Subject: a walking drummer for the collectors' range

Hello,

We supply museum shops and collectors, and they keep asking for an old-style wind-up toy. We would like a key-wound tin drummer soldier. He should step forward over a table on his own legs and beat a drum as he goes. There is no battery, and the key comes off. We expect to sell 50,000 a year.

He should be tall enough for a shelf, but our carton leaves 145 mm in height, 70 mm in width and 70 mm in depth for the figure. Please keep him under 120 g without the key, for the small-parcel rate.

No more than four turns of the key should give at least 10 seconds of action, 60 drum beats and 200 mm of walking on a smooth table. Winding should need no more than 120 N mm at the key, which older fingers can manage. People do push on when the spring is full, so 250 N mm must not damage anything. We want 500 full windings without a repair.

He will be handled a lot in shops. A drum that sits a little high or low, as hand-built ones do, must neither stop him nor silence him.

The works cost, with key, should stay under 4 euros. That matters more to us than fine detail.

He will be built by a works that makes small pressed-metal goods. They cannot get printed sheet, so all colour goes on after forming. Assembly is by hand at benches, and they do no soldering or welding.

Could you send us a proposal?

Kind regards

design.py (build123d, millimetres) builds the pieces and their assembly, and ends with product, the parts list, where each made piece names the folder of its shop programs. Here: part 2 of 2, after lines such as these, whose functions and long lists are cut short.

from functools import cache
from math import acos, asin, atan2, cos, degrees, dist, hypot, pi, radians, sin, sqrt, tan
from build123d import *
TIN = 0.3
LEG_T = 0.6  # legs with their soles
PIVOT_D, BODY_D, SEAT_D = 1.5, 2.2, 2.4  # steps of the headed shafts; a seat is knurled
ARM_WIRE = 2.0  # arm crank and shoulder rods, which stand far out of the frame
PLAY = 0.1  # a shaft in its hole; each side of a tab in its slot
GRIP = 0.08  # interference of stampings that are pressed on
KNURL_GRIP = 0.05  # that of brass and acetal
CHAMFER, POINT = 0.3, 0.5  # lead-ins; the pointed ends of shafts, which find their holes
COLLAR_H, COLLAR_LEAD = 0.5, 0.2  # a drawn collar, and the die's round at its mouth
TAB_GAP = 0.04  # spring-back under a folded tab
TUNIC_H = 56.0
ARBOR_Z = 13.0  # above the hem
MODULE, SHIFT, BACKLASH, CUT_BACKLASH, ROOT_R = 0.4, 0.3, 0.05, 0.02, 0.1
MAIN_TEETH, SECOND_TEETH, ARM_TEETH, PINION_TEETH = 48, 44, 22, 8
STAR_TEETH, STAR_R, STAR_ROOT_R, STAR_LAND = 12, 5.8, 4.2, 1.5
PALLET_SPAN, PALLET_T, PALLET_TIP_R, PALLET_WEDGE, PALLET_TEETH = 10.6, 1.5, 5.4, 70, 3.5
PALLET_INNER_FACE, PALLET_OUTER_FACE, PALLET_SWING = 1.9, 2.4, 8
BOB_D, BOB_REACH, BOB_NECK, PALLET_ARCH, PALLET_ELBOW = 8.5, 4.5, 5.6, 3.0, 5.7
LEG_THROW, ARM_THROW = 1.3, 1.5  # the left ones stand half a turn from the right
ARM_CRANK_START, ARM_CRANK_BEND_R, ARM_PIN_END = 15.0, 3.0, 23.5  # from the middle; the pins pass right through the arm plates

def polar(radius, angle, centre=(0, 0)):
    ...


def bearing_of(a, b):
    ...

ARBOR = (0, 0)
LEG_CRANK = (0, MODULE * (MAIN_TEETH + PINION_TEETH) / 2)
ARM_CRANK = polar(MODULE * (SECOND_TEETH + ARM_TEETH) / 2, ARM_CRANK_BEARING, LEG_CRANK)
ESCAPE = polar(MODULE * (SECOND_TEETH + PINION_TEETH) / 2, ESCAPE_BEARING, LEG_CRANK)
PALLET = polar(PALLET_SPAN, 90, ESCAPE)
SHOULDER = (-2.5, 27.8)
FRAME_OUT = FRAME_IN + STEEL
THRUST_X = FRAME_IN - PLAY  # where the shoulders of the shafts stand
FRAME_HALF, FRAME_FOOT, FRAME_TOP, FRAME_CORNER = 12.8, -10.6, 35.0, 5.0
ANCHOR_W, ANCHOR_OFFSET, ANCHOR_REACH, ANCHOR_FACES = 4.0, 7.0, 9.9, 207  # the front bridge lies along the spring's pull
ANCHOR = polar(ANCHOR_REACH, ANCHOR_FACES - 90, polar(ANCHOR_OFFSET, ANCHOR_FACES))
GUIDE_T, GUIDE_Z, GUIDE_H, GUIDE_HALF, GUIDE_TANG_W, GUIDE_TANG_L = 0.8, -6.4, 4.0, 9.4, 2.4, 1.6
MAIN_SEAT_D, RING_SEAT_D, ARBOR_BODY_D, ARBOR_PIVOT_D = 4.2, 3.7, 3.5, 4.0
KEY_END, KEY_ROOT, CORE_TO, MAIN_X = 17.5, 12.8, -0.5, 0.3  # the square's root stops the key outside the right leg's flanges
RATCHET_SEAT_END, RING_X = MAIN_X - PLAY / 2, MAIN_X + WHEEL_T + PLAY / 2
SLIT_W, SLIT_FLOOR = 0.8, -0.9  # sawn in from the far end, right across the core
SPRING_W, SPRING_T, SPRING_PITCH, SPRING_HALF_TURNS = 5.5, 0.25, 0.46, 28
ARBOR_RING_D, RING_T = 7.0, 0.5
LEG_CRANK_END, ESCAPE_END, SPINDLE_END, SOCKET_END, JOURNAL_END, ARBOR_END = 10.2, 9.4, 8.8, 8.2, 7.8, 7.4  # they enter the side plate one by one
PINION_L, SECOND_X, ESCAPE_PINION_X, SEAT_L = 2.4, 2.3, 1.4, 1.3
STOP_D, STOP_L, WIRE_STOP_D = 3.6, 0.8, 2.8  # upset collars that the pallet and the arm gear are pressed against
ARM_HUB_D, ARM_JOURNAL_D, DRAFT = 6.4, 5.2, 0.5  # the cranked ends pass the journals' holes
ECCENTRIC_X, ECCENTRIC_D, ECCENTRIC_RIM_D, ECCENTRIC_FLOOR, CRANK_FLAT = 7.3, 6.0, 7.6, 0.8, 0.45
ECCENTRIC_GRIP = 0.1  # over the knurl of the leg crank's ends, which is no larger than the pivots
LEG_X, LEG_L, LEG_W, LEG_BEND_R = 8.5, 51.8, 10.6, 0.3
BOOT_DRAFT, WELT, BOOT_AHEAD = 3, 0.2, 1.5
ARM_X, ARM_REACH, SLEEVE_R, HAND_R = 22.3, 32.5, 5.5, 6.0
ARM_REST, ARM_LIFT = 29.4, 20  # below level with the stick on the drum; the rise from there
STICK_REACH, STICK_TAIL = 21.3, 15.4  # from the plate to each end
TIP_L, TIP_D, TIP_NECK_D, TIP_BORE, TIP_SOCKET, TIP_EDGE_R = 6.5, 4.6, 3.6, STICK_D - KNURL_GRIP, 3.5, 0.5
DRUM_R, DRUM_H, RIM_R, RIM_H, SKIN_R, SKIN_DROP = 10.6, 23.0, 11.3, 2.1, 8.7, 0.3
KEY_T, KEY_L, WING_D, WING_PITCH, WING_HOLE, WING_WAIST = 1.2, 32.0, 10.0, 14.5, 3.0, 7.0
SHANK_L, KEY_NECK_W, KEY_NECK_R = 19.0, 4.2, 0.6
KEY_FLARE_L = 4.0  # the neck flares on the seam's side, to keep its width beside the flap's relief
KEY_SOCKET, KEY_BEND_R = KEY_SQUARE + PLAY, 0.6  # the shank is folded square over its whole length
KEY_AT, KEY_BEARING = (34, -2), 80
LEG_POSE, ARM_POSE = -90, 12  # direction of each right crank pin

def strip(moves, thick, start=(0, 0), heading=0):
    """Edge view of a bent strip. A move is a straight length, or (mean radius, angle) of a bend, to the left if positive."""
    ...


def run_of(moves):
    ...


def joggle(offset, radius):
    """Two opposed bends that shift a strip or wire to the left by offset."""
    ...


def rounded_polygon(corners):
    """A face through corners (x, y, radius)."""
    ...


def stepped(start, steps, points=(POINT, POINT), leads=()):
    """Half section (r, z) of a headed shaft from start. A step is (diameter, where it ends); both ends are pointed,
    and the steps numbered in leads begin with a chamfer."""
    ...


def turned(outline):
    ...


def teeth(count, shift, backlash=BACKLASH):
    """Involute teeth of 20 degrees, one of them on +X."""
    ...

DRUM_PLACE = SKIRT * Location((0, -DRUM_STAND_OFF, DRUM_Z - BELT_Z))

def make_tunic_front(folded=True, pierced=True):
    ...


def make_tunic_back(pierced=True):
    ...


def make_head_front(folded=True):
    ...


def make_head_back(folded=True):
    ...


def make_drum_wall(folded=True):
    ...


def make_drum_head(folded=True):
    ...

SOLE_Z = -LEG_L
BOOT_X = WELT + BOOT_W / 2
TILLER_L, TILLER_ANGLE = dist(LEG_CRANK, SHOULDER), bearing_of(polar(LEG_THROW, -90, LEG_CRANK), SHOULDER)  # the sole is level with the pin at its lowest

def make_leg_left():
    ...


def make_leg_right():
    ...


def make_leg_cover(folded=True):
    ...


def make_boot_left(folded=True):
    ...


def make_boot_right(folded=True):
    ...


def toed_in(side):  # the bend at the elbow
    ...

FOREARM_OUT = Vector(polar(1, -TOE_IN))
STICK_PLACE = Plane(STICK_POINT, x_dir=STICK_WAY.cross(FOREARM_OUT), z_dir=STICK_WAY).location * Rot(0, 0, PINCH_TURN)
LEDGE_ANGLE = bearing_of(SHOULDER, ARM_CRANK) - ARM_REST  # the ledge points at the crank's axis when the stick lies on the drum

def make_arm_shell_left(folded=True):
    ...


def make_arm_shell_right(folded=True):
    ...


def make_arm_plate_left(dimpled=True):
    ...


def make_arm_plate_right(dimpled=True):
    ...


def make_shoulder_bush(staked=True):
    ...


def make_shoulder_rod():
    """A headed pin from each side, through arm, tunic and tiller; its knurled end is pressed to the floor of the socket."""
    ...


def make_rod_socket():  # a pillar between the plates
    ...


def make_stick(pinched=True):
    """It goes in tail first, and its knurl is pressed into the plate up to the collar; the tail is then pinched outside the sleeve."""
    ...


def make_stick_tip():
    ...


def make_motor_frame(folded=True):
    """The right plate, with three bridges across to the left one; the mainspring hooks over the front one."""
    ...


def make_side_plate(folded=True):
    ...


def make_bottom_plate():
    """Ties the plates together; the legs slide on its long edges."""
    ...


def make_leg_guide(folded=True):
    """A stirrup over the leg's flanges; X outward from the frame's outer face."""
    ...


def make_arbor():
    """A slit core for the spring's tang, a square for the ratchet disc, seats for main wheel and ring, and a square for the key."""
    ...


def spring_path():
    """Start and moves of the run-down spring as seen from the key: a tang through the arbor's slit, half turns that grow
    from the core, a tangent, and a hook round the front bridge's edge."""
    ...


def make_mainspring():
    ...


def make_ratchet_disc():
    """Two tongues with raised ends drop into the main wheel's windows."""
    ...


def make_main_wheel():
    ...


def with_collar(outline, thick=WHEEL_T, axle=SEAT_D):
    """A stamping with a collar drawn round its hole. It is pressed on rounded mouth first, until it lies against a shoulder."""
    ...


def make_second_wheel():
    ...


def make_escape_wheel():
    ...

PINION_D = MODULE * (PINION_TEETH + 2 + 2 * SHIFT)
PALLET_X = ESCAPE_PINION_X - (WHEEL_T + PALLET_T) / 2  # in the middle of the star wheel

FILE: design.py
def pinion_shaft(outline, start):
    """A pinion that is cut on its own shaft."""
    leaves = teeth(PINION_TEETH, SHIFT, CUT_BACKLASH)
    with BuildPart() as shaft:
        add(turned(outline))
        with Locations((0, 0, start)):
            Cylinder(PINION_D, PINION_L, align=(Align.CENTER, Align.CENTER, Align.MIN), mode=Mode.SUBTRACT)
        extrude(leaves.moved(Pos(0, 0, start)), PINION_L, dir=(0, 0, 1))
    return shaft.part


def leg_crank_outline():
    return stepped(-LEG_CRANK_END, [(PIVOT_D, -THRUST_X), (BODY_D, SECOND_X - PINION_L), (PINION_D, SECOND_X), (SEAT_D, SECOND_X + SEAT_L),
                                    (BODY_D, THRUST_X), (PIVOT_D, LEG_CRANK_END)], (CHAMFER, CHAMFER))


def flatted(d):
    """The section of the leg crank's ends, and of the eccentrics' bores."""
    with BuildSketch() as section:
        Circle(d / 2)
        with Locations((0, CRANK_FLAT)):
            Rectangle(d, d, align=(Align.CENTER, Align.MIN), mode=Mode.SUBTRACT)
    return section.face()


def make_leg_crank():
    """A straight shaft with its pinion; one flat on both ends sets the two like eccentrics half a turn apart."""
    with BuildPart() as crank:
        add(pinion_shaft(leg_crank_outline(), SECOND_X - PINION_L))
        with Locations([(0, CRANK_FLAT, side * (LEG_CRANK_END + ECCENTRIC_X) / 2) for side in (1, -1)]):
            Box(PIVOT_D, PIVOT_D, LEG_CRANK_END - ECCENTRIC_X, align=(Align.CENTER, Align.MIN, Align.CENTER), mode=Mode.SUBTRACT)
    return crank.part


ECCENTRIC_JOURNAL = LEG_X + LEG_T + 1.5 * PLAY - ECCENTRIC_X


def make_eccentric():
    """Goes through the leg onto the shaft's knurled end, down to the floor of its bore; its rim keeps the leg on."""
    journal, depth = ECCENTRIC_JOURNAL, LEG_CRANK_END - ECCENTRIC_X
    bore, up = flatted(PIVOT_D - ECCENTRIC_GRIP), (Align.CENTER, Align.CENTER, Align.MIN)
    with BuildPart() as eccentric:
        with Locations((-LEG_THROW, 0, 0)):
            Cylinder(ECCENTRIC_D / 2, journal, align=up)
            with Locations((0, 0, journal)):
                Cylinder(ECCENTRIC_RIM_D / 2, depth + ECCENTRIC_FLOOR - journal, align=up)
        chamfer(eccentric.edges().sort_by(Axis.Z)[0], CHAMFER)
        extrude(bore, depth, dir=(0, 0, 1), mode=Mode.SUBTRACT)
        chamfer(eccentric.faces().sort_by(Axis.Z)[0].inner_wires()[0].edges(), COLLAR_LEAD)
    return eccentric.part


def pinion_outline():
    return stepped(-ESCAPE_END, [(PIVOT_D, -THRUST_X), (BODY_D, ESCAPE_PINION_X - SEAT_L), (SEAT_D, ESCAPE_PINION_X),
                                 (PINION_D, ESCAPE_PINION_X + PINION_L), (BODY_D, THRUST_X), (PIVOT_D, ESCAPE_END)])


def make_pinion():
    """The escape wheel's shaft."""
    return pinion_shaft(pinion_outline(), ESCAPE_PINION_X)


def spindle_outline():
    stop = PALLET_X + PALLET_T
    return stepped(-SPINDLE_END, [(PIVOT_D, -THRUST_X), (BODY_D, PALLET_X - CHAMFER), (SEAT_D, stop), (STOP_D, stop + STOP_L), (BODY_D, THRUST_X), (PIVOT_D, SPINDLE_END)])


def make_spindle():
    """The pallet's shaft."""
    return turned(spindle_outline())


def make_arm_gear():
    """Its hub fills the frame's width and runs in both plates, so that it carries and locates the arm crank."""
    bore, journal, hub = (ARM_WIRE - KNURL_GRIP) / 2, ARM_JOURNAL_D / 2, ARM_HUB_D / 2
    end = [(bore, JOURNAL_END - CHAMFER), (bore + CHAMFER / 2, JOURNAL_END), (journal - CHAMFER, JOURNAL_END), (journal, JOURNAL_END - CHAMFER), (journal, THRUST_X), (hub, THRUST_X)]
    root = (hub + (THRUST_X + ESCAPE_PINION_X) * tan(radians(DRAFT)), ESCAPE_PINION_X)
    with BuildPart() as gear:
        with BuildSketch(Plane.XY.offset(ESCAPE_PINION_X)) as outline:
            add(teeth(ARM_TEETH, SHIFT))
            fillet(outline.vertices().group_by(lambda v: round(hypot(v.X, v.Y), 3))[0], ROOT_R)
            Circle(journal, mode=Mode.SUBTRACT)
        extrude(amount=PINION_L)
        add(turned([*((r, -z) for r, z in end), root, *reversed(end)]))
    return gear.part


def make_pallet():
    """Two wedges that the star wheel throws out in turn; the bob's inertia sets the pace."""
    angle = 90 - PALLET_TEETH * 180 / STAR_TEETH
    tip = polar(PALLET_TIP_R, angle, (0, -PALLET_SPAN))
    inner, outer = polar(PALLET_INNER_FACE, angle + PALLET_WEDGE / 2, tip), polar(PALLET_OUTER_FACE, angle - PALLET_WEDGE / 2, tip)
    half = [(PALLET_ARCH, -PALLET_ARCH, 2), (*inner, 0.3), (*tip, 0.1), (*outer, 0.5), (outer[0], -PALLET_ELBOW, 3), (BOB_NECK / 2, 0.5, 0), (BOB_NECK / 2, BOB_REACH, 0)]
    with BuildPart() as pallet:
        with BuildSketch():
            add(rounded_polygon([*half, *((-x, y, r) for x, y, r in reversed(half))]))
            with Locations((0, BOB_REACH)):
                Circle(BOB_D / 2)
            Circle((SEAT_D - GRIP) / 2, mode=Mode.SUBTRACT)
        extrude(amount=PALLET_T)
    return pallet.part


ARM_JOGGLE = joggle(ARM_THROW, ARM_CRANK_BEND_R)
ARM_JOGGLE_L = 2 * ARM_CRANK_BEND_R * sin(radians(ARM_JOGGLE[0][1]))


def arm_crank_outline():
    half = ARM_PIN_END + run_of(ARM_JOGGLE) - ARM_JOGGLE_L
    return stepped(-half, [(ARM_WIRE, JOURNAL_END), (WIRE_STOP_D, JOURNAL_END + STOP_L), (ARM_WIRE, half)], (CHAMFER, CHAMFER))


def make_arm_crank(cranked=True):
    """A wire whose ends are cranked opposite ways in one die, once its gear is on and before it goes into the frame."""
    if not cranked:
        return turned(arm_crank_outline())
    with BuildPart() as crank:
        Cylinder(ARM_WIRE / 2, 2 * ARM_CRANK_START)
        with Locations((0, 0, JOURNAL_END)):
            Cylinder(WIRE_STOP_D / 2, STOP_L, align=(Align.CENTER, Align.CENTER, Align.MIN))
        for side in (1, -1):
            out, along = Vector(-side * ARM_THROW, 0, 0), Vector(0, 0, side)
            root = along * ARM_CRANK_START
            with BuildLine() as path:
                first = TangentArc(root, root + (along * ARM_JOGGLE_L + out) / 2, tangent=along)
                second = TangentArc(first @ 1, root + along * ARM_JOGGLE_L + out, tangent=first % 1)
                Line(second @ 1, along * ARM_PIN_END + out)
            with BuildSketch(Plane(root, z_dir=along)):
                Circle(ARM_WIRE / 2)
            sweep(path=path.wire())
        chamfer([crank.faces().sort_by(Axis.Z)[end].edge() for end in (0, -1)], CHAMFER)
    return crank.part


def make_arbor_ring():
    with BuildSketch() as disc:
        Circle(ARBOR_RING_D / 2)
    return with_collar(disc.sketch, RING_T, RING_SEAT_D)


# ---------------------------------------------------------------- Key; X along the shank, from the socket's mouth

def make_key():
    """One blank: the bow, and a flap that is folded round to a tube for the arbor's square."""
    wing_x, land, bend = KEY_L - WING_D / 2, KEY_SOCKET - 2 * KEY_BEND_R, (KEY_BEND_R + KEY_T / 2, 90)
    edge, bow_x = -(KEY_SOCKET + KEY_T) / 2, wing_x - WING_WAIST / 2
    neck = rounded_polygon([(0, land / 2, 0), (0, edge, 0), (SHANK_L - KEY_FLARE_L, edge, KEY_FLARE_L), (SHANK_L, land / 2 - KEY_NECK_W, KEY_FLARE_L),
                            (bow_x, -KEY_NECK_W, 0), (bow_x, KEY_NECK_W, 0), (SHANK_L + KEY_T, KEY_NECK_W / 2, KEY_NECK_R), (SHANK_L + KEY_T, land / 2, 0)])
    with BuildPart() as key:
        with BuildSketch():
            add(neck)
            with Locations((wing_x, 0)):
                Rectangle(WING_WAIST, WING_PITCH)
                with Locations([(0, side * WING_PITCH / 2) for side in (1, -1)]):
                    Circle(WING_D / 2)
                    Circle(WING_HOLE / 2, mode=Mode.SUBTRACT)
        extrude(amount=KEY_T)
        extrude(Plane.YZ * strip([bend, land, bend, land, bend, KEY_SOCKET - KEY_BEND_R - PLAY], KEY_T, (land / 2, KEY_T / 2)), SHANK_L)
    return key.part


# ---------------------------------------------------------------- Where the linkages stand

def meshed(driver, driver_teeth, follower, follower_teeth, driver_angle=0):
    """The angle at which the follower's teeth lie in the driver's gaps."""
    line = bearing_of(driver, follower)
    return line + 180 + 180 / follower_teeth - (driver_angle - line) * driver_teeth / follower_teeth


RIGHT, LEFT = -1, 1
LEG_PIN = {side: polar(-side * LEG_THROW, LEG_POSE, LEG_CRANK) for side in (RIGHT, LEFT)}
LEG_SWING = {side: bearing_of(pin, SHOULDER) - TILLER_ANGLE for side, pin in LEG_PIN.items()}
LIFTING_PIN = polar(-ARM_THROW, ARM_POSE, ARM_CRANK)  # the left one
ARM_DROOP = {RIGHT: ARM_REST, LEFT: bearing_of(SHOULDER, LIFTING_PIN) - degrees(asin(ARM_WIRE / 2 / dist(SHOULDER, LIFTING_PIN))) - LEDGE_ANGLE}

MOTOR = Pos(0, 0, LEG_L + TAB_GAP + TIN - LEG_PIN[RIGHT][1])  # the body rides on the right leg
TUNIC = MOTOR * Pos(0, 0, -ARBOR_Z)
KEY = Pos(*KEY_AT) * Rot(0, 0, KEY_BEARING)


def shaft(centre, x=0, angle=0):
    """Place of a piece whose Z runs along a shaft."""
    return MOTOR * Plane.YZ.location * Pos(*centre, x) * Rot(0, 0, angle)


def train(centre, x=0, angle=0):
    """The same, turned over so that Z points toward the key."""
    return shaft(centre, -x, angle) * Rot(0, 180, 0)


def leg_place(side):
    return MOTOR * Pos(side * LEG_X, *LEG_PIN[side]) * Rot(LEG_SWING[side], 0, 0) * Rot(0, 0, 90 - 90 * side)


def arm_place(side):
    return MOTOR * Pos(side * ARM_X, *SHOULDER) * Rot(ARM_DROOP[side], 0, 0)


def stick_place(side):
    flip = lambda v: (side * v.X, v.Y, v.Z)
    plane = Plane(STICK_PLACE)
    return arm_place(side) * Plane(flip(plane.origin), x_dir=flip(plane.x_dir), z_dir=flip(plane.z_dir)).location


def spot(centre, x=0):
    return list(shaft(centre, x).position)


if __name__ == "__main__":
    SIDES = (RIGHT, LEFT)
    cover, guide = make_leg_cover(), make_leg_guide()
    bush, stick, tip, drum_head = make_shoulder_bush(), make_stick(), make_stick_tip(), make_drum_head()
    rod, eccentric = make_shoulder_rod(), make_eccentric()
    SPRING = train(ARBOR, SLIT_FLOOR - SPRING_W)

    assembly = Compound(children=[
        TUNIC * make_tunic_front(),  # Tunic front-1
        TUNIC * make_tunic_back(),  # Tunic back-1
        TUNIC * Pos(0, 0, TUNIC_H) * make_head_front(),  # Head front-1
        TUNIC * Pos(0, 0, TUNIC_H) * make_head_back(),  # Head back-1
        TUNIC * DRUM_PLACE * make_drum_wall(),  # Drum wall-1
        *[TUNIC * DRUM_PLACE * Rot(0, turn, 0) * Pos(0, 0, DRUM_H / 2) * drum_head for turn in (0, 180)],  # Drum head
        leg_place(RIGHT) * make_leg_right(),  # Leg right-1
        leg_place(LEFT) * make_leg_left(),  # Leg left-1
        *[leg_place(side) * cover for side in SIDES],  # Leg cover
        leg_place(RIGHT) * Pos(BOOT_X, BOOT_AHEAD, SOLE_Z + LEG_T) * make_boot_right(),  # Boot right-1
        leg_place(LEFT) * Pos(BOOT_X, -BOOT_AHEAD, SOLE_Z + LEG_T) * make_boot_left(),  # Boot left-1
        arm_place(RIGHT) * toed_in(RIGHT) * make_arm_shell_right(),  # Arm shell right-1
        arm_place(LEFT) * toed_in(LEFT) * make_arm_shell_left(),  # Arm shell left-1
        arm_place(RIGHT) * make_arm_plate_right(),  # Arm plate right-1
        arm_place(LEFT) * make_arm_plate_left(),  # Arm plate left-1
        *[arm_place(side) * Rot(0, 90 * side, 0) * bush for side in SIDES],  # Shoulder bush
        *[stick_place(side) * stick for side in SIDES],  # Stick
        *[stick_place(side) * Pos(0, 0, STICK_REACH - TIP_L) * tip for side in SIDES],  # Stick tip
        *[shaft(SHOULDER) * Rot(0, 90 - 90 * side, 0) * rod for side in SIDES],  # Shoulder rod
        shaft(SHOULDER) * make_rod_socket(),  # Rod socket-1
        shaft(ARBOR) * make_motor_frame(),  # Motor frame-1
        shaft(ARBOR) * make_side_plate(),  # Side plate-1
        MOTOR * Pos(0, 0, FRAME_FOOT) * make_bottom_plate(),  # Bottom plate-1
        *[MOTOR * Pos(side * FRAME_OUT, 0, GUIDE_Z) * Rot(0, 0, 90 - 90 * side) * guide for side in SIDES],  # Leg guide
        train(ARBOR) * make_arbor(),  # Arbor-1
        SPRING * make_mainspring(),  # Mainspring-1
        train(ARBOR, CORE_TO) * make_ratchet_disc(),  # Ratchet disc-1
        train(ARBOR, MAIN_X) * make_main_wheel(),  # Main wheel-1
        train(ARBOR, RING_X) * make_arbor_ring(),  # Arbor ring-1
        train(LEG_CRANK, 0, LEG_POSE) * make_leg_crank(),  # Leg crank-1
        train(LEG_CRANK, SECOND_X) * make_second_wheel(),  # Second wheel-1
        *[shaft(LEG_CRANK, side * ECCENTRIC_X, LEG_POSE) * Rot(0, 90 - 90 * side, 0) * eccentric for side in SIDES],  # Eccentric
        train(ARM_CRANK, 0, ARM_POSE) * make_arm_crank(),  # Arm crank-1
        train(ARM_CRANK, 0, meshed(LEG_CRANK, SECOND_TEETH, ARM_CRANK, ARM_TEETH)) * make_arm_gear(),  # Arm gear-1
        train(ESCAPE, 0, meshed(LEG_CRANK, SECOND_TEETH, ESCAPE, PINION_TEETH)) * make_pinion(),  # Pinion-1
        train(ESCAPE, ESCAPE_PINION_X) * Rot(180, 0, 0) * make_escape_wheel(),  # Escape wheel-1
        train(PALLET) * make_spindle(),  # Spindle-1
        train(PALLET, PALLET_X) * make_pallet(),  # Pallet-1
        KEY * make_key(),  # Key-1
    ])

    def made(name, material, finish, **more):
        return {name: {"folder": name.lower().replace(" ", "_"), "material": material, "finish": finish, **more}}

    SHEET, HEADED, ACETAL = "steel DC01", "cold-heading steel C10C", "acetal (POM)"
    RED, BLUE, WHITE = "#b5121f paint", "#1d3a96 paint", "#e4e1ee paint"
    ACROSS, TO_LEFT, TO_RIGHT, FORWARD, UP, DOWN = [1, 0, 0], (1, 0, 0), (-1, 0, 0), (0, -1, 0), (0, 0, 1), (0, 0, -1)
    LIMBS, PLATES = [(1, "right", RIGHT), (2, "left", LEFT)], ["Motor frame-1", "Side plate-1"]
    PRESSED = {
        "Arbor-1": ["Arbor ring-1"],
        "Leg crank-1": ["Second wheel-1", "Eccentric-1", "Eccentric-2"],
        "Arm crank-1": ["Arm gear-1"],
        "Pinion-1": ["Escape wheel-1"],
        "Spindle-1": ["Pallet-1"],
    }

    def hinge(name, on, moves, centre, x=0, **more):
        return {"name": name, "type": "hinge", "on": on, "moves": moves, "at": spot(centre, x), "axis": ACROSS, **more}

    def slot(slotted, pinned, pin, x, toward):
        return {"type": "slot", "between": [slotted, pinned], "at": spot(pin, x), "axis": ACROSS, "along": list((Vector(spot(toward)) - Vector(spot(pin))).normalized())}

    def put(copy, way=None, frame=MOTOR, travel=30):
        return {"put": [copy], "from": list((frame * Pos(*way)).position - frame.position), "travel": travel} if way else {"put": [copy]}

    def group(name, *steps):
        return {"group": name, "steps": list(steps)}

    product = {
        "name": "Wind-up tin drummer",
        "yearly": 50000,
        "pieces": {
            **made("Tunic front", SHEET, RED, set=True),
            **made("Tunic back", SHEET, RED),
            **made("Head front", SHEET, WHITE, set=True),
            **made("Head back", SHEET, WHITE, set=True),
            **made("Drum wall", SHEET, RED, set=True),
            **made("Drum head", SHEET, WHITE, set=True),
            **made("Leg right", SHEET, "zinc steel"),
            **made("Leg left", SHEET, "zinc steel"),
            **made("Leg cover", SHEET, BLUE, set=True),
            **made("Boot right", SHEET, BLUE, set=True),
            **made("Boot left", SHEET, BLUE, set=True),
            **made("Arm shell right", SHEET, RED, set=True),
            **made("Arm shell left", SHEET, RED, set=True),
            **made("Arm plate right", SHEET, "nickel"),
            **made("Arm plate left", SHEET, "nickel"),
            **made("Shoulder bush", "brass C260", "brass", set=True),
            **made("Stick", HEADED, "nickel", set=True),
            **made("Stick tip", "brass C360", "brass"),
            **made("Shoulder rod", HEADED, "zinc steel"),
            **made("Rod socket", ACETAL, "white plastic"),
            **made("Motor frame", SHEET, "zinc steel", set=True),
            **made("Side plate", SHEET, "zinc steel", set=True),
            **made("Bottom plate", SHEET, "zinc steel"),
            **made("Leg guide", SHEET, "zinc steel", set=True),
            **made("Arbor", HEADED, "zinc steel"),
            **made("Mainspring", "spring steel", "blackened steel", flexible=True),
            **made("Ratchet disc", "spring steel", "blackened steel", flexible=True),
            **made("Main wheel", SHEET, "zinc steel"),
            **made("Arbor ring", SHEET, "zinc steel"),
            **made("Leg crank", HEADED, "zinc steel"),
            **made("Eccentric", ACETAL, "white plastic"),
            **made("Pinion", HEADED, "zinc steel"),
            **made("Second wheel", SHEET, "zinc steel"),
            **made("Arm crank", HEADED, "zinc steel", set=True),
            **made("Arm gear", ACETAL, "white plastic"),
            **made("Spindle", HEADED, "zinc steel"),
            **made("Escape wheel", SHEET, "zinc steel"),
            **made("Pallet", SHEET, "zinc steel"),
            **made("Key", SHEET, "brass"),
        },
        "bodies": {
            "body": [],
            "main wheel": ["Main wheel-1"],
            "arbor": ["Arbor-1", "Ratchet disc-1", "Arbor ring-1"],
            "leg crank": ["Leg crank-1", "Second wheel-1", "Eccentric-1", "Eccentric-2"],
            "arm crank": ["Arm crank-1", "Arm gear-1"],
            "escape wheel": ["Pinion-1", "Escape wheel-1"],
            "pallet": ["Spindle-1", "Pallet-1"],
            **{f"{name} leg": [f"Leg {name}-1", f"Leg cover-{n}", f"Boot {name}-1"] for n, name, _ in LIMBS},
            **{f"{name} arm": [f"Arm plate {name}-1", f"Arm shell {name}-1", f"Shoulder bush-{n}", f"Stick-{n}", f"Stick tip-{n}"] for n, name, _ in LIMBS},
        },
        "joins": [
            ["Tunic front-1", "Tunic back-1", "stake"],
            ["Head front-1", "Head back-1", "stake"],
            *[[f"Head {half}-1", f"Tunic {half}-1", "stake"] for half in ("front", "back")],
            ["Drum wall-1", "Tunic front-1", "stake"],
            ["Motor frame-1", "Side plate-1", "stake"],
            *[[plate, other, "stake"] for plate in PLATES for other in ("Bottom plate-1", "Tunic back-1")],
            *[[a, b, "stake"] for n, name, _ in LIMBS for a, b in (
                (f"Drum head-{n}", "Drum wall-1"), (f"Leg guide-{n}", PLATES[n - 1]), (f"Leg cover-{n}", f"Leg {name}-1"), (f"Boot {name}-1", f"Leg {name}-1"),
                (f"Shoulder bush-{n}", f"Arm plate {name}-1"), (f"Arm shell {name}-1", f"Arm plate {name}-1"), (f"Stick-{n}", f"Arm plate {name}-1"))],
            *[[f"Stick-{n}", f"Arm plate {name}-1", "press"] for n, name, _ in LIMBS],
            *[[f"Stick tip-{n}", f"Stick-{n}", "press"] for n in (1, 2)],
            *[[hub, axle, "press"] for axle, hubs in PRESSED.items() for hub in hubs],
            *[[f"Shoulder rod-{n}", "Rod socket-1", "press"] for n in (1, 2)],
        ],
        "joints": [
            hinge("run", "body", "main wheel", ARBOR, -MAIN_X),
            hinge("wind", "main wheel", "arbor", ARBOR, -MAIN_X, holds_by=["Ratchet disc-1", "Main wheel-1"]),
            hinge("leg crank", "body", "leg crank", LEG_CRANK),
            hinge("arm crank", "body", "arm crank", ARM_CRANK),
            hinge("escape", "body", "escape wheel", ESCAPE),
            hinge("pallet", "body", "pallet", PALLET, range=[-PALLET_SWING, PALLET_SWING]),
            *[hinge(f"{name} hip", "leg crank", f"{name} leg", LEG_PIN[side], side * (LEG_X + LEG_T / 2)) for _, name, side in LIMBS],
            *[hinge(f"{name} shoulder", "body", f"{name} arm", SHOULDER, side * ARM_X,
                    range=[ARM_REST - rise - ARM_DROOP[side] for rise in (ARM_LIFT, 0)]) for _, name, side in LIMBS],
        ],
        "stops": [{"joint": f"{name} shoulder", "at": ARM_REST - ARM_DROOP[side], "between": [f"Stick tip-{n}", "Drum head-1"]} for n, name, side in LIMBS],
        "loops": [slot(f"{name} leg", "body", SHOULDER, side * (LEG_X + LEG_T / 2), LEG_PIN[side]) for _, name, side in LIMBS],
        "couples": [
            {"follows": "leg crank", "drive": "run", "ratio": -MAIN_TEETH / PINION_TEETH, "between": ["Leg crank-1", "Main wheel-1"]},
            {"follows": "arm crank", "drive": "leg crank", "ratio": -SECOND_TEETH / ARM_TEETH, "between": ["Arm gear-1", "Second wheel-1"]},
            {"follows": "escape", "drive": "leg crank", "ratio": -SECOND_TEETH / PINION_TEETH, "between": ["Pinion-1", "Second wheel-1"]},
        ],
        "followers": [
            {"joint": "pallet", "between": ["Pallet-1", "Escape wheel-1"], "pushed": True},
            *[{"joint": f"{name} shoulder", "between": [f"Arm plate {name}-1", "Arm crank-1"], "toward": 1} for _, name, _ in LIMBS],  # its weight drops each arm
        ],
        "bends": [["Ratchet disc-1", "Main wheel-1"]],
        "springs": [{"copy": "Mainspring-1", "from": ["body", spot(polar(ANCHOR_W / 2, ANCHOR_FACES - 90, ANCHOR), SPRING_W / 2 - SLIT_FLOOR)],
                     "to": ["arbor", list((SPRING * Pos(*spring_path()[0], SPRING_W / 2)).position)]}],
        # The spring is the only supply: there is no cable, board or sensor. It gives 16 N mm a turn: 24 run down, 74 wound.
        # Three turns of the key, clockwise, make about 18 strides of 17 mm and 72 beats in 14 seconds.
        "drives": [{"joint": "run", "by": ["Mainspring-1", "Arbor-1"], "rated": 0.049, "peak": 0.074, "speed": 100}],
        "tools": [{"on": f"Stick tip-{n}", "at": list((stick_place(side) * Pos(0, 0, STICK_REACH)).position), "payload_kg": 0} for n, _, side in LIMBS],
        "balances": True,
        "beside": ["Key-1"],
        "order": [
            group("arbor", put("Arbor-1"), put("Ratchet disc-1", way=TO_RIGHT), put("Main wheel-1", way=TO_RIGHT), put("Arbor ring-1", way=TO_RIGHT)),
            group("leg crank", put("Leg crank-1"), put("Second wheel-1", way=TO_RIGHT)),
            group("arm crank", put("Arm gear-1"), put("Arm crank-1", way=TO_RIGHT, travel=40)),
            group("escape shaft", put("Pinion-1"), put("Escape wheel-1", way=TO_LEFT)),
            group("pallet", put("Spindle-1"), put("Pallet-1", way=TO_LEFT)),
            *[group(f"{name} leg", put(f"Leg {name}-1"), put(f"Leg cover-{n}", way=(side, 0, 0)), put(f"Boot {name}-1", way=UP, travel=60)) for n, name, side in LIMBS],
            *[group(f"{name} arm", put(f"Arm plate {name}-1"), put(f"Shoulder bush-{n}", way=(-side, 0, 0)),
                    put(f"Arm shell {name}-1", way=(side * FOREARM_OUT.X, FOREARM_OUT.Y, 0), frame=arm_place(side)),
                    put(f"Stick-{n}", way=UP, frame=stick_place(side)),
                    put(f"Stick tip-{n}", way=UP, frame=stick_place(side)),
                    put(f"Shoulder rod-{n}", way=(side, 0, 0), travel=40)) for n, name, side in LIMBS],
            group("drum", put("Drum wall-1"), put("Drum head-1", way=UP, frame=TUNIC * DRUM_PLACE), put("Drum head-2", way=DOWN, frame=TUNIC * DRUM_PLACE)),
            group("front", put("Tunic front-1"), put("@drum", way=FORWARD), put("Head front-1", way=UP)),
            # The frame lies in a nest whose holes take the lower pivots; each shaft stands on its shoulder. Pivots, teeth, guides and spring are greased.
            group("motor",
                  put("Motor frame-1"),
                  put("@leg crank", way=TO_LEFT),
                  put("@arbor", way=TO_LEFT),
                  put("Mainspring-1", way=TO_LEFT),
                  put("@escape shaft", way=TO_LEFT),
                  put("@pallet", way=TO_LEFT),
                  put("Rod socket-1", way=TO_LEFT),
                  put("@arm crank", way=TO_LEFT, travel=40),
                  put("Side plate-1", way=TO_LEFT),
                  put("Bottom plate-1", way=DOWN),
                  *[step for n, name, side in LIMBS for step in (
                      put(f"@{name} leg", way=(side, 0, 0)), put(f"Eccentric-{n}", way=(side, 0, 0)), put(f"Leg guide-{n}", way=(side, 0, 0)))]),
            put("Tunic back-1"),
            put("Head back-1", way=UP),
            put("@motor", way=FORWARD, travel=40),
            put("@front", way=FORWARD, travel=40),
            *[{**put(f"@{name} arm", way=(side, 0, 0), travel=40), "turn": {"at": spot(SHOULDER), "axis": ACROSS, "angle": ARM_REST - ARM_LIFT - ARM_DROOP[side]}}
              for _, name, side in LIMBS],  # each arm goes on raised, clear of drum and crank pin
            put("Key-1", way=UP),
        ],
        "show": [{"move": {"wind": 360}, "seconds": 1.5}, {"move": {"run": -360}, "seconds": 4.5, "steady": True}],
        "spec": {"size": [None, None, 130], "grams": 95,
                 "work": [{"drive": "run", "by": "spring", "rated": 49, "out": f"{name} shoulder", "travel": 18, "newtons": 1} for _, name, _ in LIMBS]},
    }
